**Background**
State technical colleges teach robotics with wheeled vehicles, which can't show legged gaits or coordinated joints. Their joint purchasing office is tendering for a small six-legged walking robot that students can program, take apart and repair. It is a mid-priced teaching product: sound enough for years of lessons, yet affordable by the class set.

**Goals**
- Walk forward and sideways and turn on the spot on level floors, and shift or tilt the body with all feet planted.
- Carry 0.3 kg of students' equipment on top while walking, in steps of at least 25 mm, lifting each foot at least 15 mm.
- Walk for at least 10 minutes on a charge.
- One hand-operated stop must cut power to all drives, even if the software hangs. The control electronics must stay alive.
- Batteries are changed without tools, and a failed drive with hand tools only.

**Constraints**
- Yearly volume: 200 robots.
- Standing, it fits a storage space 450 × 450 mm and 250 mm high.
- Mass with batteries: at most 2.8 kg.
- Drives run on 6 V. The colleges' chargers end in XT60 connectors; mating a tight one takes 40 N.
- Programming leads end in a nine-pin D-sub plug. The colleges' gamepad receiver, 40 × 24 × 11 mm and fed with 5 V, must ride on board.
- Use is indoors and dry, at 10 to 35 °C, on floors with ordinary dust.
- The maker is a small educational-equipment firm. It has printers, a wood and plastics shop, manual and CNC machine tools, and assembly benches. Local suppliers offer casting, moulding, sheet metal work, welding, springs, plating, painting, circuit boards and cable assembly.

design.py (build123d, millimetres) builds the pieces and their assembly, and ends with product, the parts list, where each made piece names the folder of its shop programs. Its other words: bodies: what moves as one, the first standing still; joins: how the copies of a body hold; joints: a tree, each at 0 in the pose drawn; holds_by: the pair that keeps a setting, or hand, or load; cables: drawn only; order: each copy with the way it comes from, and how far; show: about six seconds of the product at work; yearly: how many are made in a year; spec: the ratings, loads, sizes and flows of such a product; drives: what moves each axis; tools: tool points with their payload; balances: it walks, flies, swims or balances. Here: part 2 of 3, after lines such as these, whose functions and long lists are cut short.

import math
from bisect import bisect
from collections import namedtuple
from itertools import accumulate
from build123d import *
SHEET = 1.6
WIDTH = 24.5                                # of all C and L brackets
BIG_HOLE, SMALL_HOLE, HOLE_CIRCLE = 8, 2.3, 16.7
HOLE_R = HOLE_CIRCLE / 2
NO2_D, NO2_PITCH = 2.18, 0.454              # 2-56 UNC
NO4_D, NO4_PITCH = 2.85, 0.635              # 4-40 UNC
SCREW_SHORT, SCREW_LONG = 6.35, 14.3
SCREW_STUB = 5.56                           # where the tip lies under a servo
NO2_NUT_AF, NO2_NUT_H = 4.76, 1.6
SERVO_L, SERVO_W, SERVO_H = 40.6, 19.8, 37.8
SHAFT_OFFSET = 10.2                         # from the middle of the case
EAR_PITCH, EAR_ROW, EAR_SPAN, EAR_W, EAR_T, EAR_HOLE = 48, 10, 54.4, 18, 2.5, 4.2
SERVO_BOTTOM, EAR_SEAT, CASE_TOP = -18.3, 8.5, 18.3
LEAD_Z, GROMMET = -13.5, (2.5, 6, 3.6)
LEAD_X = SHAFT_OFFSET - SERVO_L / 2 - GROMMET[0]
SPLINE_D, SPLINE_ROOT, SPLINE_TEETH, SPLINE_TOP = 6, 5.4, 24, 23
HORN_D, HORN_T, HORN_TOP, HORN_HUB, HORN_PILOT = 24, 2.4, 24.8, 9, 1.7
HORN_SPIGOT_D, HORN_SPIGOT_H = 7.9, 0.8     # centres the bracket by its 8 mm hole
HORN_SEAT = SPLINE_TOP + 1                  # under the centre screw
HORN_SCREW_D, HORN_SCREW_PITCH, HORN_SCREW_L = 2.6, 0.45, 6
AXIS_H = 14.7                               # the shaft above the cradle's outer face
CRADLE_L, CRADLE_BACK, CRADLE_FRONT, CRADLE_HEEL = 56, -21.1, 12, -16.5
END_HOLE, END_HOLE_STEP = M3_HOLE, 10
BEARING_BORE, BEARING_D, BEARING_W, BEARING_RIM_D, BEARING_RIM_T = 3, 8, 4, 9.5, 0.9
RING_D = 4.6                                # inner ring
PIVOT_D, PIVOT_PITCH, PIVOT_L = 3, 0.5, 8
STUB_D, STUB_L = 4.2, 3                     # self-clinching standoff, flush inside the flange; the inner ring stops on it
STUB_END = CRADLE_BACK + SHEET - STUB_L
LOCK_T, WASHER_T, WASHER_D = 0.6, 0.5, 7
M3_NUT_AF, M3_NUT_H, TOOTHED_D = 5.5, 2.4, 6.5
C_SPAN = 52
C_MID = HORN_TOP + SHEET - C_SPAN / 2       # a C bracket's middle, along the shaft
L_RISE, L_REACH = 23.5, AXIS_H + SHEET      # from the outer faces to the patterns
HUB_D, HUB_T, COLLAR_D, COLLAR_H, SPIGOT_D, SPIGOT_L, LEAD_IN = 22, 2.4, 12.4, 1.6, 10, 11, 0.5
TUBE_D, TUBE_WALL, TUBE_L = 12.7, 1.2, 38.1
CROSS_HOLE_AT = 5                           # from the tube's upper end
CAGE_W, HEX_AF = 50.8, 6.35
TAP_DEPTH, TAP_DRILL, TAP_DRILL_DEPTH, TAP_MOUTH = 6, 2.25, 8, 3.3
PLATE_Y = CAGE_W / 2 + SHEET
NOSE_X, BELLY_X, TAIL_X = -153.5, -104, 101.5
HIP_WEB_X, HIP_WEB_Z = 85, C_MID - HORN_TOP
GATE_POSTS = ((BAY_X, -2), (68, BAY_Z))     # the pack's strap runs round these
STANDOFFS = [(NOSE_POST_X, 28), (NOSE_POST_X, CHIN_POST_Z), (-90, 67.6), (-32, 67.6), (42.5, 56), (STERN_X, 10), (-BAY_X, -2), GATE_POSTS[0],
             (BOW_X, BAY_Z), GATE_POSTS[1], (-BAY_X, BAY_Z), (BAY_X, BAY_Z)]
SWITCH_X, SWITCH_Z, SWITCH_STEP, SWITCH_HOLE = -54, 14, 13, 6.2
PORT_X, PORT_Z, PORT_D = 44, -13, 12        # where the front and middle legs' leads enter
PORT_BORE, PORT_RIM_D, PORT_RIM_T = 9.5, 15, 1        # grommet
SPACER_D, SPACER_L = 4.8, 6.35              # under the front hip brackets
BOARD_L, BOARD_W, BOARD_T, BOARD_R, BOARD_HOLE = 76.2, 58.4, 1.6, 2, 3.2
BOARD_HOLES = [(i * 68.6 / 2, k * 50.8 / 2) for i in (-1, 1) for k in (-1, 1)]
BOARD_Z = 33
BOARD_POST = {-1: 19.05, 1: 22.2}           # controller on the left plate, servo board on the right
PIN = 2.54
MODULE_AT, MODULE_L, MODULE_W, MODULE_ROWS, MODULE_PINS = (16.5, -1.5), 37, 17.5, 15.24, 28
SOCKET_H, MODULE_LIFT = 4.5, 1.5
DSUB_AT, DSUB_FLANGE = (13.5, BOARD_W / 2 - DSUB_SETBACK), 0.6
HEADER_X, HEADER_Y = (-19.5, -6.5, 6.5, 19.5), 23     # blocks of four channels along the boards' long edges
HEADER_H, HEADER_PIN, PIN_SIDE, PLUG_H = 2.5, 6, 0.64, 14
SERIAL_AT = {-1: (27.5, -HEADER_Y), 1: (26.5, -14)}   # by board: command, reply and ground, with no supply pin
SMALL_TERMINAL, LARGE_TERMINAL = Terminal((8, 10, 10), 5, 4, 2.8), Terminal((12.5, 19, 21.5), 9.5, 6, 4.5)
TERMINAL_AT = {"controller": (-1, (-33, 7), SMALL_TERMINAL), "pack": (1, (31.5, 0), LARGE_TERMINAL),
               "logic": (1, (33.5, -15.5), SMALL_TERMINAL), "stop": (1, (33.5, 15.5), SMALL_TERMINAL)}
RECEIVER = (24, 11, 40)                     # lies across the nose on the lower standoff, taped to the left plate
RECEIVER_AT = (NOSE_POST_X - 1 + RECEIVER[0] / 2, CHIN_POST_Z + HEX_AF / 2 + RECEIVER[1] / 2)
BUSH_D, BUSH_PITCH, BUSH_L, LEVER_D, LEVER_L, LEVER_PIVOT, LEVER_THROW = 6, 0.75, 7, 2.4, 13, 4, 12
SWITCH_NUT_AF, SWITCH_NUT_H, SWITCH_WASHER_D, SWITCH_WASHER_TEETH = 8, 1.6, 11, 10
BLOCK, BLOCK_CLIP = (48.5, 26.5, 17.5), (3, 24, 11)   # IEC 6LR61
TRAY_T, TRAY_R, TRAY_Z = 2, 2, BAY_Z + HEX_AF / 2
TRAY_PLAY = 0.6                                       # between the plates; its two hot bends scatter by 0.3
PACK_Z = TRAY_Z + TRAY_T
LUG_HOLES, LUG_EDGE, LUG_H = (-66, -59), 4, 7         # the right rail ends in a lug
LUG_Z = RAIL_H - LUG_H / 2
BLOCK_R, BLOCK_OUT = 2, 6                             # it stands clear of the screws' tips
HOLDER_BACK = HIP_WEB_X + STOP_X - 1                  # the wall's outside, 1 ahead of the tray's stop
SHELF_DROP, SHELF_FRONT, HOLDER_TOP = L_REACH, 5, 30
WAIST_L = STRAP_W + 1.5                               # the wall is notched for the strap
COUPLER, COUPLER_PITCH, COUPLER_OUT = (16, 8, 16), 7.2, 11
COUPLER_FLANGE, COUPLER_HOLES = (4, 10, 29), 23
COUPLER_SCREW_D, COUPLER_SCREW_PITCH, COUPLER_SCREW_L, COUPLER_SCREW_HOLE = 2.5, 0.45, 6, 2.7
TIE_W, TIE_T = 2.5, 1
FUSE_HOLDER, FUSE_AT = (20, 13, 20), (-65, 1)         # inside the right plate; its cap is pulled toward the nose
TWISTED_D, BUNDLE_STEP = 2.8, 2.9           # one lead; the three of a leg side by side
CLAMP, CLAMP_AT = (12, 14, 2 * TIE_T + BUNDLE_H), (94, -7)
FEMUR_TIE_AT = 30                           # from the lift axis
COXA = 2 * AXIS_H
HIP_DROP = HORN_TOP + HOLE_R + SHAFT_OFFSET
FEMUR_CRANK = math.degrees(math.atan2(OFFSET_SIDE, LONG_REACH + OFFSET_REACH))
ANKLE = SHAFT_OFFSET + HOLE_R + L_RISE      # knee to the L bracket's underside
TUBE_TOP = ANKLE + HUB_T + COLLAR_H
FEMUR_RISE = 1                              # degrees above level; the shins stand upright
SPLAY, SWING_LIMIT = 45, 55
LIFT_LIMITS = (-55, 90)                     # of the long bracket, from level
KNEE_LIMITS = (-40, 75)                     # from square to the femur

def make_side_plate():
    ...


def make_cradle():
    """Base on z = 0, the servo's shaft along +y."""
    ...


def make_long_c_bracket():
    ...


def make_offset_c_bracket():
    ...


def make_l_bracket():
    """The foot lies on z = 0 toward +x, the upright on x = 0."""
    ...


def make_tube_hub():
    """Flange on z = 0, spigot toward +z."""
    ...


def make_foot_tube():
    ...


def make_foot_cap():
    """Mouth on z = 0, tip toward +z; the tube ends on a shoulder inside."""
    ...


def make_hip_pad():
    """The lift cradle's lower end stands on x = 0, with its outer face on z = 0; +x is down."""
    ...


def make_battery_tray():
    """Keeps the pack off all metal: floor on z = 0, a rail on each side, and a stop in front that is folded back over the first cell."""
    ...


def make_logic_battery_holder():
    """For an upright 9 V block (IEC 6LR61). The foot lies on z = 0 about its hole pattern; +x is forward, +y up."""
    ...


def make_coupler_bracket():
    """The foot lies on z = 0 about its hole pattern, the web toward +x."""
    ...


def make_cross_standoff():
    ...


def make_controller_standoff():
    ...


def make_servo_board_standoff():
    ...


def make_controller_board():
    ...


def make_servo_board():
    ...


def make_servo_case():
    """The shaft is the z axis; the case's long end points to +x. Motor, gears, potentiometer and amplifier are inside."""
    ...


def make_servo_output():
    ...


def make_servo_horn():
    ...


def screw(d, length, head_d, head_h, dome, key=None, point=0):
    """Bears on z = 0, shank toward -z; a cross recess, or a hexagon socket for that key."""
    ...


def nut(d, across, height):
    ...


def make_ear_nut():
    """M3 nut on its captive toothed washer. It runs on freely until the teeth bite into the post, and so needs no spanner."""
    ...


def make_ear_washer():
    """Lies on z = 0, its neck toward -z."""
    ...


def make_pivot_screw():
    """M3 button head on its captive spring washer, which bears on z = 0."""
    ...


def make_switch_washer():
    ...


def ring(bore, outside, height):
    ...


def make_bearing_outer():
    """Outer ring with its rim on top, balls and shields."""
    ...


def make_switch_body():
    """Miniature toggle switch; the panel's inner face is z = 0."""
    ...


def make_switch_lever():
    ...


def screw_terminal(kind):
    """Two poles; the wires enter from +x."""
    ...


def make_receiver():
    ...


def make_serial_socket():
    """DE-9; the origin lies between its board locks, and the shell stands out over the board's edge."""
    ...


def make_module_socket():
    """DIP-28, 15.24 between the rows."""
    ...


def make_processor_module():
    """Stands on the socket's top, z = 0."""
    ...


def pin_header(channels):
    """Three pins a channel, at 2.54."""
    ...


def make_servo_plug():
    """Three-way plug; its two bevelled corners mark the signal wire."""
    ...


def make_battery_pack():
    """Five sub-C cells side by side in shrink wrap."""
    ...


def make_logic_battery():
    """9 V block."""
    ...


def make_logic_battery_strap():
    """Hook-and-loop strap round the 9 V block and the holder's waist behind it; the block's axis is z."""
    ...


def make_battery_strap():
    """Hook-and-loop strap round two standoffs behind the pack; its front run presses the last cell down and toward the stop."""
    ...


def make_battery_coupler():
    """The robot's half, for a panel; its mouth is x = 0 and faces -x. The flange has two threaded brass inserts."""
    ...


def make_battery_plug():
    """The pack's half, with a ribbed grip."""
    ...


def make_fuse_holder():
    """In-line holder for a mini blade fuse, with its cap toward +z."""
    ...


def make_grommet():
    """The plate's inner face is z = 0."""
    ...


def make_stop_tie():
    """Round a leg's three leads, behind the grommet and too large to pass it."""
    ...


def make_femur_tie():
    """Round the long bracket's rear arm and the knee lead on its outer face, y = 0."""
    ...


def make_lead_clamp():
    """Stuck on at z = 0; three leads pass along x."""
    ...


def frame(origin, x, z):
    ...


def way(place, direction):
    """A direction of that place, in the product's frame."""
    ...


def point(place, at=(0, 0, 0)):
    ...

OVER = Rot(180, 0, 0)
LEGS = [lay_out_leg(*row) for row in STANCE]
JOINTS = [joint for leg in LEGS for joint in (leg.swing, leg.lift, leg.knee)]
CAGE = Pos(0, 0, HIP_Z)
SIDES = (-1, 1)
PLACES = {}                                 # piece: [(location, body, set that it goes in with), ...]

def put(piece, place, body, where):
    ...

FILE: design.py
def on_plate(side, x, z, depth=0):
    """On a side plate's outer face, or so deep inside it; z points outward."""
    return CAGE * frame((x, side * (PLATE_Y - depth), z), (1, 0, 0), (0, side, 0))


def bolt(place, grip, body, where, piece="Bracket screw"):
    """A 2-56 screw whose head bears at place, and its nut."""
    put(piece, place, body, where)
    put("Bracket nut", place * Pos(0, 0, -grip) * OVER, body, where)


for joint in JOINTS:
    held, turned, here = joint.case_body, joint.horn_body, joint.name
    put("Cradle", joint.cradle, held, here)
    put("Servo case", joint.servo, held, here)
    for piece in ("Servo output", "Servo horn"):
        put(piece, joint.output, turned, here)
    put("Horn screw", joint.output * Pos(0, 0, HORN_SEAT), turned, here)
    for x in (-HOLE_R, HOLE_R):             # they engage only the horn's thickness, but carry only shear: 11 MPa in the nylon at stall
        put("Tapping screw", joint.output * Pos(x, 0, HORN_TOP + SHEET), turned, here)
    for ear in GridLocations(EAR_PITCH, EAR_ROW, 2, 2).local_locations:
        seat = joint.servo * Pos(SHAFT_OFFSET, 0, EAR_SEAT) * ear
        put("Ear washer", seat * Pos(0, 0, EAR_T), held, here)
        put("Ear screw", seat * Pos(0, 0, EAR_T + WASHER_T), held, here)
        put("Ear nut", seat * Pos(0, 0, -SHEET) * OVER, held, here)
    back = joint.servo * Pos(0, 0, STUB_END) * OVER
    put("Pivot standoff", back * Pos(0, 0, -STUB_L), held, here)
    put("Bearing inner ring", back, held, here)
    put("Bearing outer ring", back, turned, here)
    put("Pivot screw", back * Pos(0, 0, BEARING_W), held, here)

for leg in LEGS:
    hip, femur, shin = (f"{leg.name} {link}" for link in ("hip", "femur", "shin"))
    put("Offset C bracket" if leg.end else "Long C bracket", leg.swing.bracket, "cage", leg.swing.name)
    put("Long C bracket", leg.lift.bracket, femur, leg.lift.name)
    put("Offset C bracket", leg.knee.bracket, femur, leg.knee.name)
    put("Femur tie", leg.femur * Pos(FEMUR_TIE_AT, -leg.side * (C_SPAN / 2 - C_MID), 0) * Rot(0, -90 * leg.side, 0)
        * Rot(90 + 90 * leg.side, 0, 0) * Pos(0, 0, -TIE_W / 2), femur, femur)
    put("L bracket", leg.shin * frame((L_REACH, 0, -ANKLE), (-1, 0, 0), (0, 0, 1)), shin, shin)
    put("Tube hub", leg.shin * Pos(0, 0, -ANKLE) * OVER, shin, shin)
    for piece in ("Foot tube", "Foot cap"):
        put(piece, leg.shin * Pos(0, 0, -TUBE_TOP) * OVER, shin, shin)
    put("Tube screw", leg.shin * Pos(TUBE_D / 2, 0, -TUBE_TOP - CROSS_HOLE_AT) * Rot(0, 90, 0), shin, shin)
    for step in (-HOLE_R, HOLE_R):
        bolt(leg.shin * Pos(step, 0, -ANKLE - HUB_T) * OVER, HUB_T + SHEET, shin, f"{leg.name} hub")
        bolt(leg.shin * Pos(L_REACH, 0, -SHAFT_OFFSET - HOLE_R + step) * Rot(0, 90, 0), 2 * SHEET, shin, shin, "Cradle screw")
        bolt(leg.knee.bracket * Pos(SHEET, 0, step) * Rot(0, 90, 0), 2 * SHEET, femur, femur)
        bolt(leg.lift.cradle * Pos(-leg.side * HOLE_R, step, SHEET), 2 * SHEET, hip, hip, "Cradle screw")
    # The pad under the hip is held like a servo's ear; the washers' necks keep the screws from crushing it
    pad = leg.lift.cradle * Pos(leg.side * CRADLE_L / 2, -END_HOLE_STEP / 2, 0) * Rot(0, 0, 90 - 90 * leg.side)
    put("Hip pad", pad, hip, f"{leg.name} pad")
    for y in (-END_HOLE_STEP / 2, END_HOLE_STEP / 2):
        seat = pad * Pos((EAR_PITCH - CRADLE_L) / 2, y, -EAR_T) * OVER
        put("Ear washer", seat, hip, f"{leg.name} pad")
        put("Ear screw", seat * Pos(0, 0, WASHER_T), hip, f"{leg.name} pad")
        put("Ear nut", seat * Pos(0, 0, -EAR_T - SHEET) * OVER, hip, f"{leg.name} pad")
    # The front hip brackets stand on four spacers and are bolted from outside, through a bracket within; the others from inside
    for dx, dz in [(0, -HOLE_R), (0, HOLE_R)] + [(-HOLE_R, 0), (HOLE_R, 0)] * (leg.end < 0):
        face = on_plate(leg.side, leg.end * HIP_WEB_X + dx, HIP_WEB_Z + dz)
        if leg.end < 0:
            bolt(face * Pos(0, 0, SPACER_L + SHEET), 3 * SHEET + SPACER_L, "cage", f"{leg.name} mount", "Long bracket screw")
            put("Hip spacer", face, "cage", f"{leg.name} mount")
        else:
            bolt(face * Pos(0, 0, -SHEET) * OVER, 2 * SHEET, "cage", f"{leg.name} mount")

BOARDS = {side: on_plate(side, 0, BOARD_Z, SHEET + BOARD_POST[side] + BOARD_T) * Rot(0, 0, 90 + 90 * side) for side in SIDES}
POSTS = {-1: "Controller standoff", 1: "Servo board standoff"}
SWITCHES = {side: on_plate(side, SWITCH_X, SWITCH_Z, SHEET) for side in SIDES}
LEVERS = {-1: "logic switch", 1: "servo switch"}
TERMINALS = {name: BOARDS[side] * Pos(*at, BOARD_T) * Rot(0, 0, 90 - 90 * side) for name, (side, at, _) in TERMINAL_AT.items()}
SERIAL_HEADERS = {side: BOARDS[side] * Pos(*SERIAL_AT[side], BOARD_T) for side in SIDES}
TERMINAL_PIECE = {SMALL_TERMINAL: "Screw terminal", LARGE_TERMINAL: "Power terminal"}
for name, (side, _, kind) in TERMINAL_AT.items():
    put(TERMINAL_PIECE[kind], TERMINALS[name], "cage", side)
for side in SIDES:
    put("Side plate", CAGE * Pos(0, side * PLATE_Y + (SHEET if side < 0 else 0), 0) * Rot(90, 0, 0), "cage", side)
    put("Switch body", SWITCHES[side], "cage", side)
    put("Switch lever", SWITCHES[side] * Pos(0, 0, LEVER_PIVOT) * Rot(0, LEVER_THROW, 0), LEVERS[side], side)
    put("Switch washer", SWITCHES[side] * Pos(0, 0, SHEET), "cage", side)
    put("Switch nut", SWITCHES[side] * Pos(0, 0, SHEET + WASHER_T), "cage", side)
    put("Controller board" if side < 0 else "Servo board", BOARDS[side], "cage", side)
    put("Serial header", SERIAL_HEADERS[side], "cage", side)
    put("Lead clamp", on_plate(side, *CLAMP_AT, SHEET) * OVER, "cage", side)
    for x in (-PORT_X, PORT_X):
        put("Grommet", on_plate(side, x, PORT_Z, SHEET), "cage", side)
        put("Stop tie", on_plate(side, x, PORT_Z, SHEET + PORT_RIM_T + TIE_W) * Rot(0, 0, 90 + 90 * side), "cage", side)
    for x, z in STANDOFFS:
        put("Cage screw", on_plate(side, x, z), "cage", ("plate", side))
    for x, z in BOARD_HOLES:
        put(POSTS[side], on_plate(side, x, BOARD_Z + z, SHEET + BOARD_POST[side]), "cage", side)
        put("Cage screw", on_plate(side, x, BOARD_Z + z), "cage", ("post", side))
        put("Cage screw", on_plate(side, x, BOARD_Z + z, SHEET + BOARD_POST[side] + BOARD_T) * OVER, "cage", ("board", side))
for x, z in STANDOFFS:
    put("Cross standoff", on_plate(1, x, z, SHEET + CAGE_W), "cage", "cage")
put("Module socket", BOARDS[-1] * Pos(*MODULE_AT, BOARD_T), "cage", -1)
put("Processor module", BOARDS[-1] * Pos(*MODULE_AT, BOARD_T + SOCKET_H), "cage", -1)
put("Serial socket", BOARDS[-1] * Pos(*DSUB_AT, BOARD_T), "cage", -1)
put("Receiver", on_plate(-1, *RECEIVER_AT, SHEET + RECEIVER[2]), "cage", -1)
FUSE = on_plate(1, *FUSE_AT, SHEET + FUSE_HOLDER[1] / 2) * Rot(0, -90, 0) * Rot(0, 0, -90)
put("Fuse holder", FUSE, "cage", 1)
put("Battery tray", CAGE * Pos(0, TRAY_PLAY / 2, TRAY_Z), "cage", "cage")
for x in LUG_HOLES:
    bolt(on_plate(1, x, TRAY_Z + LUG_Z), SHEET + TRAY_T, "cage", "tray", "Cradle screw")
put("Battery pack", CAGE * Pos(0, 0, PACK_Z), "cage", "cage")
put("Battery strap", CAGE, "cage", "cage")
BOW_BRACKETS = {-1: "Logic battery holder", 1: "Coupler bracket"}
BOW_SEATS = {side: on_plate(side, -HIP_WEB_X, HIP_WEB_Z, SHEET) * Rot(0, 180, 0) for side in SIDES}
for side in SIDES:
    put(BOW_BRACKETS[side], BOW_SEATS[side], "cage", side)
SHELF_TOP = SHEET - SHELF_DROP
STAND = BOW_SEATS[-1] * frame((SHEET - HOLDER_BACK + BLOCK[1] / 2, SHELF_TOP, BLOCK_OUT + BLOCK[2] / 2), (1, 0, 0), (0, 1, 0))
put("Logic battery", STAND * frame((0, -BLOCK[2] / 2, BLOCK[0] / 2), (0, 0, -1), (0, 1, 0)), "cage", "cage")
put("Logic battery strap", STAND * Pos(0, 0, (WIDTH + WAIST_L) / 2 - SHELF_TOP), "cage", "cage")
MOUTH = CAGE * Pos(BELLY_X + SHEET, CAGE_W / 2 - COUPLER_OUT, HIP_WEB_Z)
for piece in ("Battery coupler", "Battery plug"):
    put(piece, MOUTH, "cage", "cage")
for z in (-COUPLER_HOLES / 2, COUPLER_HOLES / 2):
    put("Coupler screw", MOUTH * Pos(-SHEET, 0, z) * Rot(0, -90, 0), "cage", "cage")

# Headers as (board's side, row, block); the +y pins of each carry the signals, toward the board's middle.
HEADERS = {(side, row, block): BOARDS[side] * Pos(x, row * HEADER_Y, BOARD_T) * Rot(0, 0, 90 + 90 * row)
           for side, row in ((1, -1), (1, 1), (-1, -1)) for block, x in enumerate(HEADER_X)}
for key, place in HEADERS.items():
    put("Pin header", place, "cage", key)
# The left legs use the servo board's lower row and the right legs the upper: one block a leg, in the order swing, lift, knee.
LEG_BLOCK = {-1: 3, 0: 1, 1: 0}
PLUGS = {}                                  # name: (place, header)
for leg in LEGS:
    key = (1, leg.side, LEG_BLOCK[leg.end])
    for channel, joint in enumerate((leg.swing, leg.lift, leg.knee)):
        PLUGS[joint.name] = (HEADERS[key] * Pos((channel - 1.5) * PIN, 0, HEADER_H), key)
PLUGS["serial out"] = (SERIAL_HEADERS[-1] * Pos(0, 0, HEADER_H), -1)
PLUGS["serial in"] = (SERIAL_HEADERS[1] * Pos(0, 0, HEADER_H), 1)
PLUGS["receiver data"] = (HEADERS[-1, -1, 3] * Pos(-1.5 * PIN, 0, HEADER_H), (-1, -1, 3))
PLUGS["receiver clock"] = (HEADERS[-1, -1, 3] * Pos(PIN / 2, PIN, HEADER_H) * Rot(0, 0, 90), (-1, -1, 3))
for name, (place, _) in PLUGS.items():
    put("Servo plug", place, "cage", name)


def copies(piece, shape):
    return [place * shape for place, _, _ in PLACES[piece]]


def names(piece, *sets):
    """The names of a piece's copies, or of those in the given sets."""
    return [f"{piece}-{k}" for k, (_, _, where) in enumerate(PLACES[piece], 1) if not sets or where in sets]


if __name__ == "__main__":
    assembly = Compound(children=[
        *copies("Side plate", make_side_plate()),  # Side plate
        *copies("Cross standoff", make_cross_standoff()),  # Cross standoff
        *copies("Controller standoff", make_controller_standoff()),  # Controller standoff
        *copies("Servo board standoff", make_servo_board_standoff()),  # Servo board standoff
        *copies("Cradle", make_cradle()),  # Cradle
        *copies("Long C bracket", make_long_c_bracket()),  # Long C bracket
        *copies("Offset C bracket", make_offset_c_bracket()),  # Offset C bracket
        *copies("L bracket", make_l_bracket()),  # L bracket
        *copies("Tube hub", make_tube_hub()),  # Tube hub
        *copies("Foot tube", make_foot_tube()),  # Foot tube
        *copies("Foot cap", make_foot_cap()),  # Foot cap
        *copies("Hip pad", make_hip_pad()),  # Hip pad
        *copies("Battery tray", make_battery_tray()),  # Battery tray
        *copies("Logic battery holder", make_logic_battery_holder()),  # Logic battery holder
        *copies("Coupler bracket", make_coupler_bracket()),  # Coupler bracket
        *copies("Controller board", make_controller_board()),  # Controller board
        *copies("Servo board", make_servo_board()),  # Servo board
        *copies("Servo case", make_servo_case()),  # Servo case
        *copies("Servo output", make_servo_output()),  # Servo output
        *copies("Servo horn", make_servo_horn()),  # Servo horn
        *copies("Bearing inner ring", ring(BEARING_BORE, RING_D, BEARING_W)),  # Bearing inner ring
        *copies("Bearing outer ring", make_bearing_outer()),  # Bearing outer ring
        *copies("Module socket", make_module_socket()),  # Module socket
        *copies("Processor module", make_processor_module()),  # Processor module
        *copies("Serial socket", make_serial_socket()),  # Serial socket
        *copies("Pin header", pin_header(4)),  # Pin header
        *copies("Serial header", pin_header(1)),  # Serial header
        *copies("Screw terminal", screw_terminal(SMALL_TERMINAL)),  # Screw terminal
        *copies("Power terminal", screw_terminal(LARGE_TERMINAL)),  # Power terminal
        *copies("Servo plug", make_servo_plug()),  # Servo plug
        *copies("Switch body", make_switch_body()),  # Switch body
        *copies("Switch lever", make_switch_lever()),  # Switch lever
        *copies("Switch washer", make_switch_washer()),  # Switch washer
        *copies("Switch nut", nut(BUSH_D, SWITCH_NUT_AF, SWITCH_NUT_H)),  # Switch nut
        *copies("Receiver", make_receiver()),  # Receiver
        *copies("Battery pack", make_battery_pack()),  # Battery pack
        *copies("Logic battery", make_logic_battery()),  # Logic battery
        *copies("Logic battery strap", make_logic_battery_strap()),  # Logic battery strap
        *copies("Battery strap", make_battery_strap()),  # Battery strap
        *copies("Battery coupler", make_battery_coupler()),  # Battery coupler
        *copies("Battery plug", make_battery_plug()),  # Battery plug
        *copies("Coupler screw", screw(COUPLER_SCREW_D, COUPLER_SCREW_L, 5, 2.1, 1.1)),  # Coupler screw
        *copies("Fuse holder", make_fuse_holder()),  # Fuse holder
        *copies("Grommet", make_grommet()),  # Grommet
        *copies("Stop tie", make_stop_tie()),  # Stop tie
        *copies("Femur tie", make_femur_tie()),  # Femur tie
        *copies("Lead clamp", make_lead_clamp()),  # Lead clamp
        *copies("Horn screw", screw(HORN_SCREW_D, HORN_SCREW_L, 5, 1.8, 0.9)),  # Horn screw
        *copies("Tapping screw", screw(NO2_D, SCREW_SHORT, 4, 1.6, 0.8, point=0.8)),  # Tapping screw
        *copies("Ear screw", screw(3, 8, 5.6, 2.4, 1.3)),  # Ear screw
        *copies("Ear washer", make_ear_washer()),  # Ear washer
        *copies("Ear nut", make_ear_nut()),  # Ear nut
        *copies("Pivot standoff", ring(PIVOT_D, STUB_D, STUB_L)),  # Pivot standoff
        *copies("Pivot screw", make_pivot_screw()),  # Pivot screw
        *copies("Bracket screw", screw(NO2_D, SCREW_SHORT, 4, 1.5, 0.8)),  # Bracket screw
        *copies("Long bracket screw", screw(NO2_D, SCREW_LONG, 4, 1.5, 0.8)),  # Long bracket screw
        *copies("Cradle screw", screw(NO2_D, SCREW_STUB, 4, 1.5, 0.8)),  # Cradle screw
        *copies("Bracket nut", nut(NO2_D, NO2_NUT_AF, NO2_NUT_H)),  # Bracket nut
        *copies("Hip spacer", ring(SMALL_HOLE, SPACER_D, SPACER_L)),  # Hip spacer
        *copies("Tube screw", screw(NO4_D, SCREW_SHORT, 4.6, 2.8, 0.3, key=2.38)),  # Tube screw
        *copies("Cage screw", screw(NO4_D, SCREW_SHORT, 5.4, 1.5, 1.2, key=1.59)),  # Cage screw
    ])


# ================================================================ the product
def thread(male, d, pitch, start, end):
    return {"male": male, "d": d, "pitch": pitch, "from": list(start), "to": list(end)}


def bought_screw(name, d, pitch, length, grams):
    """Machine screws come with a locking patch; a tapping screw grips by itself."""
    return {"bought": name + ", with locking patch" * (pitch > 0), "material": "steel", "finish": "blackened steel", "grams": grams,
            "threads": [thread(True, d, pitch, (0, 0, 0), (0, 0, -length))]}


def made(folder, material, finish, **more):
    return {"folder": folder, "material": material, "finish": finish, **more}


def tapped_ends(length):
    return [thread(False, NO4_D, NO4_PITCH, (0, 0, z), (0, 0, z + inward * TAP_DEPTH)) for z, inward in ((0, 1), (length, -1))]


SERVO = "hobby servo HS-645MG, 6 V, 0.94 N m, 2 A stalled, metal gears, potentiometer, with lead"
SWITCH = "miniature toggle switch, on-off, 5 A at 28 V"
BEARING = "flanged ball bearing F693ZZ 3 x 8 x 4"
BRACKET = ("aluminium 5052-H32", "black anodised")
TIE = {"bought": "cable tie 2.5 x 100", "material": "PA6", "finish": "black plastic", "grams": 0.2}
CROSS_Z = HUB_T + COLLAR_H + CROSS_HOLE_AT
PIECES = {
    "Side plate": made("side_plate", "aluminium 6061-T6", "black anodised"),
    "Cradle": made("cradle", *BRACKET),
    "Long C bracket": made("long_c_bracket", *BRACKET),
    "Offset C bracket": made("offset_c_bracket", *BRACKET),
    "L bracket": made("l_bracket", *BRACKET),
    "Cross standoff": made("cross_standoff", "aluminium 6061-T6", "aluminium", threads=tapped_ends(CAGE_W)),
    "Controller standoff": made("controller_standoff", "aluminium 6061-T6", "aluminium", threads=tapped_ends(BOARD_POST[-1])),
    "Servo board standoff": made("servo_board_standoff", "aluminium 6061-T6", "aluminium", threads=tapped_ends(BOARD_POST[1])),
    "Tube hub": made("tube_hub", "aluminium 6061-T6", "aluminium",
                     threads=[thread(False, NO4_D, NO4_PITCH, (SPIGOT_D / 2, 0, CROSS_Z), (-SPIGOT_D / 2, 0, CROSS_Z))]),
    "Foot tube": made("foot_tube", "aluminium 6061-T6", "aluminium"),
    "Foot cap": made("foot_cap", "rubber", "black rubber"),
    "Hip pad": made("hip_pad", "rubber", "black rubber"),
    "Battery tray": made("battery_tray", "PC", "black plastic"),
    "Logic battery holder": made("logic_battery_holder", *BRACKET),
    "Coupler bracket": made("coupler_bracket", *BRACKET),
    "Controller board": made("controller_board", "FR4", "#14602e plastic"),
    "Servo board": made("servo_board", "FR4", "#14602e plastic"),
    "Servo case": {"bought": SERVO, "material": "PA6-GF30", "finish": "black plastic", "grams": 49},
    "Servo output": {"bought": SERVO, "material": "brass", "finish": "brass", "grams": 3,
                     "threads": [thread(False, HORN_SCREW_D, HORN_SCREW_PITCH, (0, 0, SPLINE_TOP), (0, 0, SPLINE_TOP - HORN_SCREW_L))]},
    "Servo horn": {"bought": "round servo horn 24 mm, 24-tooth spline", "material": "PA6", "finish": "white plastic", "grams": 1.3},
    "Bearing inner ring": {"bought": BEARING, "material": "steel", "finish": "steel", "grams": 0.3},
    "Bearing outer ring": {"bought": BEARING, "material": "steel", "finish": "steel", "grams": 0.7},
    "Module socket": {"bought": "IC socket DIP-28, 15.24 rows", "material": "PBT-GF30", "finish": "black plastic", "grams": 2},
    "Processor module": {"bought": "processor module Basic Atom Pro 28, 5 V", "material": "FR4", "finish": "#c8433c plastic", "grams": 5},
    "Serial socket": {"bought": "D-sub socket DE-9, right-angle, for a board", "material": "PBT-GF30", "finish": "black plastic", "grams": 8},
    "Pin header": {"bought": "pin header 3 x 4, 2.54 pitch, 3 A a pin", "material": "PBT-GF30", "finish": "black plastic", "grams": 0.8},
    "Serial header": {"bought": "pin header 3 x 1, 2.54 pitch", "material": "PBT-GF30", "finish": "black plastic", "grams": 0.2},
    "Screw terminal": {"bought": "screw terminal block, 2 poles at 5.0, 16 A", "material": "PA6", "finish": "#2f9a5a plastic", "grams": 2},
    "Power terminal": {"bought": "screw terminal block, 2 poles at 9.5, 6 mm2, 41 A", "material": "PA6", "finish": "#2f9a5a plastic", "grams": 7},
    "Servo plug": {"bought": "servo plug, 3 pins at 2.54, 3 A", "material": "PA6", "finish": "black plastic", "grams": 0.5},
    "Switch body": {"bought": SWITCH, "material": "brass", "finish": "chrome", "grams": 3.5,
                    "threads": [thread(True, BUSH_D, BUSH_PITCH, (0, 0, 0), (0, 0, BUSH_L))]},
    "Switch lever": {"bought": SWITCH, "material": "brass", "finish": "chrome", "grams": 0.6},
    "Switch washer": {"bought": "toothed lock washer DIN 6797 A 6.4", "material": "steel", "finish": "chrome", "grams": 0.2},
    "Switch nut": {"bought": "panel nut M6 x 0.75", "material": "brass", "finish": "chrome", "grams": 0.4,
                   "threads": [thread(False, BUSH_D, BUSH_PITCH, (0, 0, 0), (0, 0, SWITCH_NUT_H))]},
    "Receiver": {"bought": "2.4 GHz game controller receiver, 5 V, with lead", "material": "ABS", "finish": "black plastic", "grams": 10},
    "Battery pack": {"bought": "NiMH battery pack 6 V 2800 mAh, five sub-C cells", "material": "steel", "finish": "black plastic", "grams": 300},
    "Logic battery": {"bought": "9 V block battery 6LR61 with snap clip", "material": "steel", "finish": "dark grey paint", "grams": 46},
    "Logic battery strap": {"bought": "hook-and-loop strap 12.5 x 125", "material": "fabric", "finish": "black fabric", "grams": 1.2},
    "Battery strap": {"bought": "hook-and-loop strap 12.5 x 200", "material": "fabric", "finish": "black fabric", "grams": 2},
    "Battery coupler": {"bought": "panel-mount battery connector XT60, pin half, keyed, 60 A, with two M2.5 inserts", "material": "PA6",
                        "finish": "black plastic", "grams": 5,
                        "threads": [thread(False, COUPLER_SCREW_D, COUPLER_SCREW_PITCH, (0, 0, z), (COUPLER_FLANGE[0], 0, z))
                                    for z in (-COUPLER_HOLES / 2, COUPLER_HOLES / 2)]},
    "Battery plug": {"bought": "battery connector XT60, socket half, keyed, 60 A", "material": "PA6", "finish": "white plastic", "grams": 3.5},
    "Coupler screw": bought_screw("pan head screw M2.5 x 6", COUPLER_SCREW_D, COUPLER_SCREW_PITCH, COUPLER_SCREW_L, 0.4),
    "Stop tie": TIE,
    "Femur tie": TIE,
    "Fuse holder": {"bought": "in-line fuse holder with mini blade fuse 15 A 32 V", "material": "PVC", "finish": "black plastic", "grams": 6},
    "Grommet": {"bought": "rubber grommet for a 12 mm hole in 1.6 sheet", "material": "rubber", "finish": "black rubber", "grams": 0.3},
    "Lead clamp": {"bought": "self-adhesive flat cable clamp, 9 mm", "material": "PA6", "finish": "black plastic", "grams": 0.5},
    "Horn screw": bought_screw("pan head screw M2.6 x 6", HORN_SCREW_D, HORN_SCREW_PITCH, HORN_SCREW_L, 0.4),
    "Tapping screw": bought_screw("pan head tapping screw No. 2 x 1/4 in", NO2_D, -0.79, SCREW_SHORT, 0.25),
    "Ear screw": {"bought": "ISO7045 M3x8", "finish": "blackened steel"},
    "Ear washer": {"bought": "shoulder washer M3, 7 x 0.5, neck 4.2 x 2", "material": "steel", "finish": "zinc steel", "grams": 0.2},
    "Ear nut": {"bought": "hexagon nut M3 with captive toothed lock washer", "material": "steel", "finish": "zinc steel", "grams": 0.45,
                "threads": [thread(False, 3, 0.5, (0, 0, 0), (0, 0, LOCK_T + M3_NUT_H))]},
    "Pivot standoff": {"bought": "STANDOFF M3x3"},
    "Pivot screw": {"bought": "button head socket screw M3 x 8 with captive spring washer", "material": "steel", "finish": "blackened steel",
                    "grams": 0.7, "threads": [thread(True, PIVOT_D, PIVOT_PITCH, (0, 0, 0), (0, 0, LOCK_T - PIVOT_L))]},
    "Bracket screw": bought_screw("pan head screw 2-56 x 1/4 in", NO2_D, NO2_PITCH, SCREW_SHORT, 0.25),
    "Long bracket screw": bought_screw("pan head screw 2-56 x 9/16 in", NO2_D, NO2_PITCH, SCREW_LONG, 0.44),
    "Cradle screw": bought_screw("pan head screw 2-56 x 7/32 in", NO2_D, NO2_PITCH, SCREW_STUB, 0.22),
    "Bracket nut": {"bought": "hexagon nut 2-56", "material": "steel", "finish": "blackened steel", "grams": 0.2,
                    "threads": [thread(False, NO2_D, NO2_PITCH, (0, 0, 0), (0, 0, NO2_NUT_H))]},
    "Hip spacer": {"bought": "aluminium spacer No. 2 x 1/4 in", "material": "aluminium 6061-T6", "finish": "black anodised", "grams": 0.25},
    "Tube screw": bought_screw("socket cap screw 4-40 x 1/4 in", NO4_D, NO4_PITCH, SCREW_SHORT, 0.5),
    "Cage screw": bought_screw("button head socket screw 4-40 x 1/4 in", NO4_D, NO4_PITCH, SCREW_SHORT, 0.4),
}

BODIES = {"cage": []}
for piece, rows in PLACES.items():
    for copy, (_, body, _) in zip(names(piece), rows):
        BODIES.setdefault(body, []).append(copy)


def one(piece, where):
    return names(piece, where)[0]


def bracket_of(joint):
    return (names("Long C bracket", joint.name) + names("Offset C bracket", joint.name))[0]


def vector(place, direction):
    return [round(v, 5) for v in way(place, direction)]


BOARD_OF = {-1: "Controller board-1", 1: "Servo board-1"}
SOCKETS = {side: names("Screw terminal", side) + names("Serial header", side) + more
           for side, more in ((-1, ["Module socket-1", "Serial socket-1"]), (1, ["Power terminal-1"]))}
JOINS = [[one("Pivot standoff", joint.name), one("Cradle", joint.name), "press"] for joint in JOINTS]
JOINS += [[cap, tube, "press"] for cap, tube in zip(names("Foot cap"), names("Foot tube"))]
# Soldered by pins through the board, which aren't drawn
JOINS += [[one("Pin header", key), BOARD_OF[key[0]], "solder"] for key in HEADERS]
JOINS += [[part, BOARD_OF[side], "solder"] for side in SIDES for part in SOCKETS[side]]
# Plugs and module are held by sprung contacts, and pull off by hand
JOINS += [[one("Servo plug", name), one("Pin header" if key in HEADERS else "Serial header", key), "press"] for name, (_, key) in PLUGS.items()]
JOINS += [["Processor module-1", "Module socket-1", "press"], ["Battery plug-1", "Battery coupler-1", "press"]]
# Double-sided foam tape, drawn without its thickness
JOINS += [[part, one("Side plate", side), "glue"] for side, unit in ((-1, "Receiver-1"), (1, "Fuse holder-1"))
          for part in (unit, one("Lead clamp", side))]
# The straps close on themselves by hook and loop, and open for a change of battery
JOINS += [["Battery strap-1", names("Cross standoff")[STANDOFFS.index(post)], "tie"] for post in GATE_POSTS]
JOINS += [["Logic battery strap-1", held, "tie"] for held in ("Logic battery-1", "Logic battery holder-1")]
JOINS += [[tie, bracket_of(leg.lift), "tie"] for tie, leg in zip(names("Femur tie"), LEGS)]


def hinges(leg):
    """Swing is positive backward, lift upward, knee outward. The ranges are the controller's, which also keeps neighbours apart."""
    hip, femur, shin = (f"{leg.name} {link}" for link in ("hip", "femur", "shin"))
    across, neutral, raised = vector(leg.coxa, (0, -1, 0)), leg.end * SPLAY - leg.stance, FEMUR_RISE + FEMUR_CRANK
    rows = [(leg.swing, "cage", hip, [0, 0, -leg.side], [neutral - SWING_LIMIT, neutral + SWING_LIMIT]),
            (leg.lift, hip, femur, across, [round(limit - raised, 1) for limit in LIFT_LIMITS]),
            (leg.knee, femur, shin, across, [limit + FEMUR_RISE for limit in KNEE_LIMITS])]
    return [{"name": joint.name, "type": "hinge", "on": on, "moves": moves, "at": point(joint.servo), "axis": axis, "range": span}
            for joint, on, moves, axis, span in rows]


# ---------------------------------------------------------------- order of assembly
def step(pieces, place, direction, travel, **more):
    return {"put": pieces, "from": vector(place, direction), "travel": travel, **more}


UP, DOWN = (0, 0, 1), (0, 0, -1)


def bolting(where, piece="Bracket screw"):
    head = next(place for place, _, at in PLACES[piece] if at == where)
    return [step(names(piece, where), head, UP, SCREW_LONG if piece == "Long bracket screw" else SCREW_SHORT),
            step(names("Bracket nut", where), head, DOWN, 4)]


def cradle_group(joint):
    """The pivot's standoff is clinched into the bare cradle, on an anvil."""
    return {"group": f"{joint.name} cradle", "steps": [
        {"put": names("Cradle", joint.name)}, step(names("Pivot standoff", joint.name), joint.servo, UP, 5)]}


def servo_group(joint):
    return {"group": f"{joint.name} servo", "steps": [
        {"put": names("Servo case", joint.name) + names("Servo output", joint.name)},
        step(names("Ear washer", joint.name), joint.servo, UP, 12)]}


def servo_steps(joint):
    """The servo goes into its bolted cradle, and is screwed down before horn and bracket stand over its ears."""
    here, servo = joint.name, joint.servo
    nuts = names("Ear nut", here)
    return [step([f"@{here} servo"], joint.cradle, UP, 25),
            step(names("Ear screw", here), servo, UP, 20),
            {"put": nuts[:2], "path": [vector(servo, (0, 0, -4)), vector(servo, (-15, 0, 0))]},
            step(nuts[2:], servo, DOWN, 30),
            step(names("Servo horn", here), servo, UP, 6)]


def joint_steps(joint, group, way_in):
    """Bracket and servo slide together, way_in being the group's move from outside, and the bracket drops over the horn's spigot.
    The bearing then slips through the other arm onto its standoff. All four screws are driven along the shaft."""
    here, servo = joint.name, joint.servo
    lift = (HORN_SPIGOT_H + 0.3) * (1 if group.endswith("femur") else -1)
    return [{"put": [f"@{group}"], "path": [vector(servo, (0, 0, lift)), way_in]},
            step(names("Bearing inner ring", here) + names("Bearing outer ring", here), servo, DOWN, 10),
            step(names("Pivot screw", here), servo, DOWN, 10),
            step(names("Horn screw", here), servo, UP, 10),
            step(names("Tapping screw", here), servo, UP, 8)]

def pad_steps(leg):
    """The pad goes on while the lift's cradle is still empty."""
    here = f"{leg.name} pad"
    return [step(names("Hip pad", here), leg.coxa, (-0.6, 0, -0.8), 15),
            step(names("Ear washer", here), leg.coxa, (-1, 0, 0), 12),
            step(names("Ear screw", here), leg.coxa, (-1, 0, 0), 20),
            step(names("Ear nut", here), leg.coxa, (1, 0, 0), 30)]


def leg_groups(leg):
    """All brackets are bolted to each other while they are still empty."""
    hip, femur, shin = (f"{leg.name} {link}" for link in ("hip", "femur", "shin"))
    foot = {"group": f"{leg.name} foot", "steps": [
        {"put": names("L bracket", shin)},
        step(names("Tube hub", shin), leg.shin, DOWN, 10), *bolting(f"{leg.name} hub"),
        step(names("Foot tube", shin), leg.shin, DOWN, 15),
        step(names("Tube screw", shin), leg.shin, (1, 0, 0), 10),
        step(names("Foot cap", shin), leg.shin, DOWN, 42)]}
    lower = {"group": shin, "steps": [
        {"put": [f"@{leg.knee.name} cradle"]},
        step([f"@{leg.name} foot"], leg.shin, DOWN, 40), *bolting(shin, "Cradle screw"), *servo_steps(leg.knee)]}
    upper = {"group": femur, "steps": [
        {"put": [bracket_of(leg.lift)]}, step([bracket_of(leg.knee)], leg.femur, (1, 0, 0), 10), *bolting(femur)]}
    whole = {"group": f"{leg.name} leg", "steps": [
        {"put": [f"@{leg.swing.name} cradle"]},
        step([f"@{leg.lift.name} cradle"], leg.coxa, (1, 0, 0), 10), *bolting(hip, "Cradle screw"), *pad_steps(leg),
        *servo_steps(leg.swing), *servo_steps(leg.lift),
        *joint_steps(leg.lift, femur, vector(leg.femur, (40, 0, 0))), *joint_steps(leg.knee, shin, vector(leg.shin, (45, 0, 0)))]}
    return [group(joint) for joint in (leg.swing, leg.lift, leg.knee) for group in (cradle_group, servo_group)] + [foot, lower, upper, whole]


def side_group(side):
    """One side plate with its switch and its middle and rear hip brackets; its board, ready on standoffs."""
    out, inward = (0, side, 0), (0, -side, 0)
    switch, lever = SWITCHES[side], SWITCHES[side] * Rot(0, LEVER_THROW, 0)
    parts = [step(names("Pin header", *[key for key in HEADERS if key[0] == side]) + SOCKETS[side], CAGE, out, 12)]
    parts += [step(["Processor module-1"], CAGE, out, 10)] * (side < 0)
    steps = [{"put": names("Side plate", side)}]
    for leg in (leg for leg in LEGS if leg.side == side and leg.end >= 0):
        steps += [step([bracket_of(leg.swing)], CAGE, out, 10), *bolting(f"{leg.name} mount")]
    # The grommets are squeezed into their holes
    steps += [{"put": names("Grommet", side), "in_place": "threaded"},
              {"put": names("Switch body", side) + names("Switch lever", side),
               "path": [vector(switch, (0, 0, -BUSH_L - 0.5)), vector(lever, (0, 0, -25))]},
              *[{"put": names(piece, side), "path": [vector(switch, (0, 0, 6)), vector(lever, (0, 0, 25))]}
                for piece in ("Switch washer", "Switch nut")]]
    steps += [step(["Receiver-1" if side < 0 else "Fuse holder-1", one("Lead clamp", side)], CAGE, inward, 30)]
    return [{"group": f"board {side}", "steps": [{"put": [BOARD_OF[side]]}, *parts, step(names(POSTS[side]), CAGE, out, 5),
                                                 step(names("Cage screw", ("board", side)), CAGE, inward, 8)]},
            {"group": f"side {side}", "steps": steps}]


def front_mount(leg):
    """This bracket stands beside the bow's cage screw, and so goes on after it. The bracket within is slipped onto its four screws."""
    mount = f"{leg.name} mount"
    screws, nuts = bolting(mount, "Long bracket screw")
    return [{"group": mount, "steps": [{"put": [bracket_of(leg.swing)]}, screws, step(names("Hip spacer", mount), CAGE, (0, -leg.side, 0), 12)]},
            step([f"@{mount}"], CAGE, (0, leg.side, 0), 12),
            {"put": names(BOW_BRACKETS[leg.side]), "path": [[0, -5.5 * leg.side, 0], [-46, 0, 0], [0, 0, -60]]}, nuts]


# The cage is closed and fitted out before the legs go on. The boards go in through the belly, tray and pack at the tail,
# the 9 V block through the windscreen, and so they come out again.
ORDER = [group for leg in LEGS for group in leg_groups(leg)] + side_group(1) + side_group(-1) + [
    {"put": ["@side 1"]},
    step(names("Cross standoff"), CAGE, (0, -1, 0), 55),
    step(names("Cage screw", ("plate", 1)), CAGE, (0, 1, 0), 7),
    step(["@side -1"], CAGE, (0, -1, 0), 45),
    step(names("Cage screw", ("plate", -1)), CAGE, (0, -1, 0), 7),
    *[move for side in SIDES for move in ({"put": [f"@board {side}"], "path": [[0, -1.8 * side, 0], [0, 0, -130]]},
                                          step(names("Cage screw", ("post", side)), CAGE, (0, side, 0), 8))],
    {"put": ["Battery tray-1"], "path": [[0, -TRAY_PLAY / 2, 0], [175, 0, 0]]},
    *bolting("tray", "Cradle screw"),
    *[move for leg in LEGS if leg.end < 0 for move in front_mount(leg)],
    {"put": ["Battery coupler-1"], "path": [[7, 0, 0], [0, 0, -45]]},
    step(names("Coupler screw"), CAGE, (-1, 0, 0), 8),
    *[move for leg in LEGS for move in joint_steps(leg.swing, f"{leg.name} leg", vector(leg.coxa, (40, 0, 0)))],
    *[step(names("Servo plug", name), place, UP, 25) for name, (place, _) in PLUGS.items()],
    {"put": names("Femur tie") + names("Stop tie"), "in_place": "tied"},
    step(["Battery pack-1"], CAGE, (1, 0, 0), 165),
    {"put": ["Battery strap-1"], "in_place": "tied"},
    step(["Battery plug-1"], CAGE, (-1, 0, 0), 20),
    step(["Logic battery-1"], CAGE, (-0.6, 0, 0.8), 140),
    {"put": ["Logic battery strap-1"], "in_place": "tied"}]

# ---------------------------------------------------------------- cables
# Servo rail: 6 V 2800 mAh pack - 60 A plug - 15 A fuse - servo board's 41 A terminal - its three MOSFETs - 6 V plane; 14 AWG silicone
#   wire (50 A), all good for the 36 A of 18 stalled servos. Walking takes 11 A, 73% of the fuse (ISO 8820-3). Behind about 38 milliohm
#   of pack, fuse and wire, 12 stalled servos draw the 135% at which it must open; all 18 draw 29 A and a short at the end of the longest
#   lead 36 A, which open it in about 5 s or less.
#   Each servo's 6 V pin has its own electronic cut-out on the servo board: it opens after 1 s above 1.2 A, and stays open until the
#   servo switch is worked.
#   The servo switch (right plate) is the stop: it holds the MOSFETs on with 3 mA, and opening it or its wire cuts all 18 drives.
# Logic rail: 9 V block - logic switch (left plate) - a terminal on each board - 0.35 A resettable fuse - diode against a reversed
#   block - 5 V regulator; 0.12 A in all.
#   It feeds module, receiver and the servo board's processor, so both boards are on or off together, whatever the servo rail does.
# Each servo (motor, driver and potentiometer inside; no brake; 2 A stalled): a twisted lead of signal, 6 V and return to the servo
#   board: left legs on the lower row, right legs on the upper. Receiver - P12 to P15; its data line, P12, is pulled up.
# Serial lead, between headers of its own: controller P8 - yellow - servo board's RXD; its TXD - red - controller P10; black is ground.
#   The controller asks for the pack's voltage after each stride; under 5 V it sounds, lights the red lamp and sets the body down.
# A lead longer than the servo's own 300 has a plug-in extension, and is drawn in one length
# A lead is fast only at its servo, femur tie and stop tie or clamp; the loops between hang free, but ride on the nearest link
WIRE_D, TWIST_PITCH, FAN_L, STRAY = 1.3, 24, 7, 0.4
TWIST_R = (TWISTED_D - WIRE_D) / 2
POWER_D, LOGIC_D = 3, 1.5
YELLOW, RED, BLACK = "#f0c419 plastic", "#d0281e plastic", "black plastic"
FREE = None                                 # a stretch that hangs loose between two bodies


def smooth(corners, step):
    """Points at even steps, as (body, point, direction), on the curve that rounds off corners [(body, point), ...]."""
    points = [Vector(p) for _, p in corners]
    ends = [points[0], *[(a + b) / 2 for a, b in zip(points[1:-2], points[2:-1])], points[-1]]
    fine = [(body, a * (1 - t) ** 2 + b * (2 * t * (1 - t)) + c * t ** 2)
            for (body, _), a, b, c in zip(corners[1:], ends, points[1:], ends[1:]) for t in (k / 8 for k in range(8))]
    fine.append((corners[-1][0], points[-1]))
    runs = [0, *accumulate((q - p).length for (_, p), (_, q) in zip(fine, fine[1:]))]
    count, out = round(runs[-1] / step), []
    for run in (runs[-1] * k / count for k in range(count + 1)):
        i = min(bisect(runs, run), len(fine) - 1)
        (body, p), (_, q) = fine[i - 1], fine[i]
        out.append((body, p + (q - p) * ((run - runs[i - 1]) / (runs[i] - runs[i - 1])), (q - p).normalized()))
    return out


def cable(d, finish, stations):
    """Keeps the stations that the curve through their neighbours doesn't pass anyway."""
    rows = [(body, tuple(p), tuple(t)) for body, p, t in stations]

    def strays(i, j):
        (_, p, u), (_, q, v) = rows[i], rows[j]
        chord = math.dist(p, q)
        for k in range(i + 1, j):
            t = (k - i) / (j - i)
            curve = [a + (b - a) * t * t * (3 - 2 * t) + chord * t * (1 - t) * (da * (1 - t) - db * t) for a, b, da, db in zip(p, q, u, v)]
            miss = [c - m for c, m in zip(curve, rows[k][1])]
            if math.hypot(*miss) ** 2 - sum(m * w for m, w in zip(miss, rows[k][2])) ** 2 > STRAY ** 2:
                return True
        return False

    kept = [0]
    for i in range(1, len(rows) - 1):
        if rows[i][0] and (len({row[0] for row in rows[i - 1:i + 2]}) > 1 or strays(kept[-1], i + 1)):
            kept.append(i)
    return {"d": d, "finish": finish, "through": [[body, [round(v, 2) for v in p], [round(v, 3) for v in t]]
                                                  for body, p, t in (rows[i] for i in [*kept, -1])]}


def wire(d, finish, corners):
    return [cable(d, finish, smooth([("cage", point(CAGE, c)) for c in corners], d))]


def lead(corners, starts, ends):
    """Yellow, red and black wires along corners, twisted on the legs and fanned out to the three points at either end."""
    step = TWIST_PITCH / 12
    line, strands, twist = smooth(corners, step), ([], [], []), 0
    across = line[0][2].cross(Vector(1, 2, 3))
    for i, (body, p, t) in enumerate(line):
        across = (across - t * across.dot(t)).normalized()
        twist += step / TWIST_PITCH * (body != "cage" or abs(p.Y) > PLATE_Y)
        for k, strand in enumerate(strands):
            angle = 2 * math.pi * (twist + k / 3)
            shift = (across * math.cos(angle) + t.cross(across) * math.sin(angle)) * TWIST_R
            for pins, j in ((starts, 0), (ends, len(line) - 1)):
                if abs(i - j) * step < FAN_L:
                    shift += (Vector(pins[k]) - line[j][1] - shift) * (1 - abs(i - j) * step / FAN_L)
            strand.append(p + shift)
    out = []
    for finish, strand in zip((YELLOW, RED, BLACK), strands):
        ways = [line[0][2], *[(b - a).normalized() for a, b in zip(strand, strand[2:])], line[-1][2]]
        out.append(cable(WIRE_D, finish, [(body, p, t) for (body, _, _), p, t in zip(line, strand, ways)]))
    return out


def plug_pins(name):
    return [point(PLUGS[name][0], (0, k * PIN, PLUG_H)) for k in (1, 0, -1)]


def plug_corners(name, rise):
    return [("cage", point(PLUGS[name][0], (0, 0, PLUG_H + up))) for up in (0, rise)]


# The three leads of a leg run side by side, spread along the named axis.
# Beside the hip: (out, backward, up) from the swing horn, on the hip or hanging free.
HIP_LOOPS = {-1: [("hip", (-2, 44, -56), "z"), ("hip", (4, 70, -54), "z"), ("hip", (-15, 76, -52), "z"), (FREE, (-19, 50, -42), "x")],
             0: [("hip", (24, 57, -42), "y"), ("hip", (15, 46, -16), "y"), ("hip", (2, 48, -6), "y"), (FREE, (-14, 50, -5), "y")],
             1: [("hip", (10, 40, -48), "x"), ("hip", (8, 38, -32), "x"), (FREE, (0, 36, -14), "x")]}
# The knee lead's slack for the lift: (along the long bracket, backward, up).
FEMUR_LOOPS = {end: [(14, 31, 2), (10, 40, 0)] if end else [(14, 32, 6), (15, 46, 14), (10, 60, 1)] for end in (-1, 0, 1)}
# To the cage's wall and through grommet or clamp: (x, out, z), by end.
CLAMP_Y = CAGE_W / 2 - CLAMP[2] / 2
WAYS_IN = {-1: [((-PORT_X - 2, 41, -31), "x"), *[((-PORT_X, y, PORT_Z), "x") for y in (36, 27, 21, 11)]],
           0: [((PORT_X + 3, 46, -8), "x"), *[((PORT_X, y, PORT_Z), "x") for y in (36, 27, 21, 11)]],
           1: [((x, CLAMP_Y, CLAMP_AT[1]), "z") for x in (116, 102, 86, 74)]}       # above the pack's way out
# In the cage, on to the servo board, clear of pack and strap: (x, y, z), by side and end.
CAGE_WAYS = {
    (-1, -1): [((-31, -9, -13), "y"), ((-19, -5, -13), "x")],
    (-1, 0): [((29, -11, -13), "y"), ((9, -7, -13), "x")],
    (-1, 1): [((58, -14, -8.5), "y"), ((38, -14, -8.5), "y"), ((21, -10, -8.5), "x")],
    (1, -1): [((-33, 10, -7), "y"), ((-6, 11, -7), "y"), ((-6, 19, 8), "x"), ((-10, 20, 28), "x")],
    (1, 0): [((60, 12, -11), "y"), ((51, 18, 14), "y"), ((34, 20, 30), "y")],
    (1, 1): [((60, 18, 10), "y"), ((50, 14, 28), "y"), ((38, 19, 42), "y")]}
AXES = {"x": Vector(1, 0, 0), "y": Vector(0, 1, 0), "z": Vector(0, 0, 1)}


def servo_leads(leg):
    hip, femur, shin = (f"{leg.name} {link}" for link in ("hip", "femur", "shin"))
    hip_frame = frame(point(leg.lift.servo), way(leg.coxa, (1, 0, 0)), UP) * Pos(-COXA, 0, HIP_DROP)
    frames = {hip: hip_frame, femur: leg.femur, shin: leg.shin}

    def on(body, *corners, free=False):
        return [(FREE if free else body, point(frames[body], (x, -leg.side * back, z))) for x, back, z in corners]

    gap, low, turn = AXIS_H - SHEET - (AXIS_H - SHEET - SERVO_W / 2) / 2, LEAD_Z - HORN_TOP, -1 if leg.end > 0 else 1
    beside = C_SPAN / 2 - C_MID + TWISTED_D / 2
    starts = {
        # tucked between case and cradle to the servo's far end
        leg.swing.name: on(hip, *[(x, turn * back, z) for x, back, z in (
            (0, -21, low), (gap - 1, -21, low), (gap, -12, low), (gap, -4, low), (gap, 8, low), (gap, 26, -27), (gap, 38, -25), (gap, 45, -26))])
        + (on(hip, (9, 44, -42)) if turn > 0 else on(hip, (gap, -45, -54), (8, -24, -62), (2, 20, -62))),
        leg.lift.name: on(hip, (COXA, -LEAD_Z, -64), (24, 28, -65), (18, 40, -56)),
        # outward over the cradle's end, which the femur's arm never reaches, and back behind the pivot
        leg.knee.name: on(shin, (0, -LEAD_Z, 21), (10, 18, 22), (22, 20, 16), (20, 33, 13)) + on(shin, (3, 35, 8), free=True)
        + on(femur, (58, 32, -7), *[(FEMUR_TIE_AT + x, beside, 0) for x in (10, 0, -8)], *FEMUR_LOOPS[leg.end][:-1])
        + on(femur, FEMUR_LOOPS[leg.end][-1], free=True)}
    out = []
    for k, joint in enumerate((leg.swing, leg.lift, leg.knee)):
        spread = (k - 1) * BUNDLE_STEP
        loop = [c for body, at, axis in HIP_LOOPS[leg.end] for c in on(hip, Vector(at) + AXES[axis] * spread, free=body is FREE)]
        entry = [((x, leg.side * y, z), axis) for (x, y, z), axis in WAYS_IN[leg.end]]
        inside = [("cage", point(CAGE, Vector(at) + AXES[axis] * spread)) for at, axis in entry + CAGE_WAYS[leg.side, leg.end]]
        x, y, z = point(CAGE.inverse() * PLUGS[joint.name][0], (0, 0, PLUG_H))
        over = [(x, y - 1, z - 22), (x, y + 3.6, z - 10)] if leg.side < 0 else [(x, y + 3.6, z - 12)]
        corners = [(joint.case_body, point(joint.servo, (LEAD_X, 0, LEAD_Z))), *starts[joint.name], *loop, *inside,
                   *[("cage", point(CAGE, c)) for c in over], *plug_corners(joint.name, 6)[::-1]]
        out += lead(corners, [point(joint.servo, (LEAD_X, n * WIRE_D, LEAD_Z)) for n in (1, 0, -1)], plug_pins(joint.name))
    return out


def board_leads():
    """From the controller's headers out of the window, forward across it and back into the cage."""
    def cage(*corners):
        return [("cage", point(CAGE, c)) for c in corners]

    corners = cage((29, -35, 24), (14, -39, 21), (-8, -33, 20), (-30, -28, 22), (-41, -19, 21), (-42.5, 0, 24), (-42.5, 18, 24), (-37, 23.5, 19))
    out = lead(plug_corners("serial out", 9) + corners + plug_corners("serial in", 4.5)[::-1], plug_pins("serial out"), plug_pins("serial in"))
    for k, name in enumerate(("receiver data", "receiver clock")):
        x, y, z = RECEIVER_AT[0] + RECEIVER[0] / 2, -14 + 8 * k, RECEIVER_AT[1]
        corners = cage((17 + 8 * k, -33 - k, 23 + 2 * k), (0, -31 - k, 14.5 + 2.9 * k), (-28, -29 - k, 15.5 + 2.9 * k),
                       (-40, -21 + 3 * k, 15.5 + 2.9 * k), *[(along, -22.5, z + 3 * k) for along in (-43, -60, -100)],
                       (x + 12, y, z), (x, y, z))
        out += lead(plug_corners(name, 8) + corners, plug_pins(name), [point(CAGE, (x, y + n * WIRE_D, z)) for n in (1, 0, -1)])
    return out
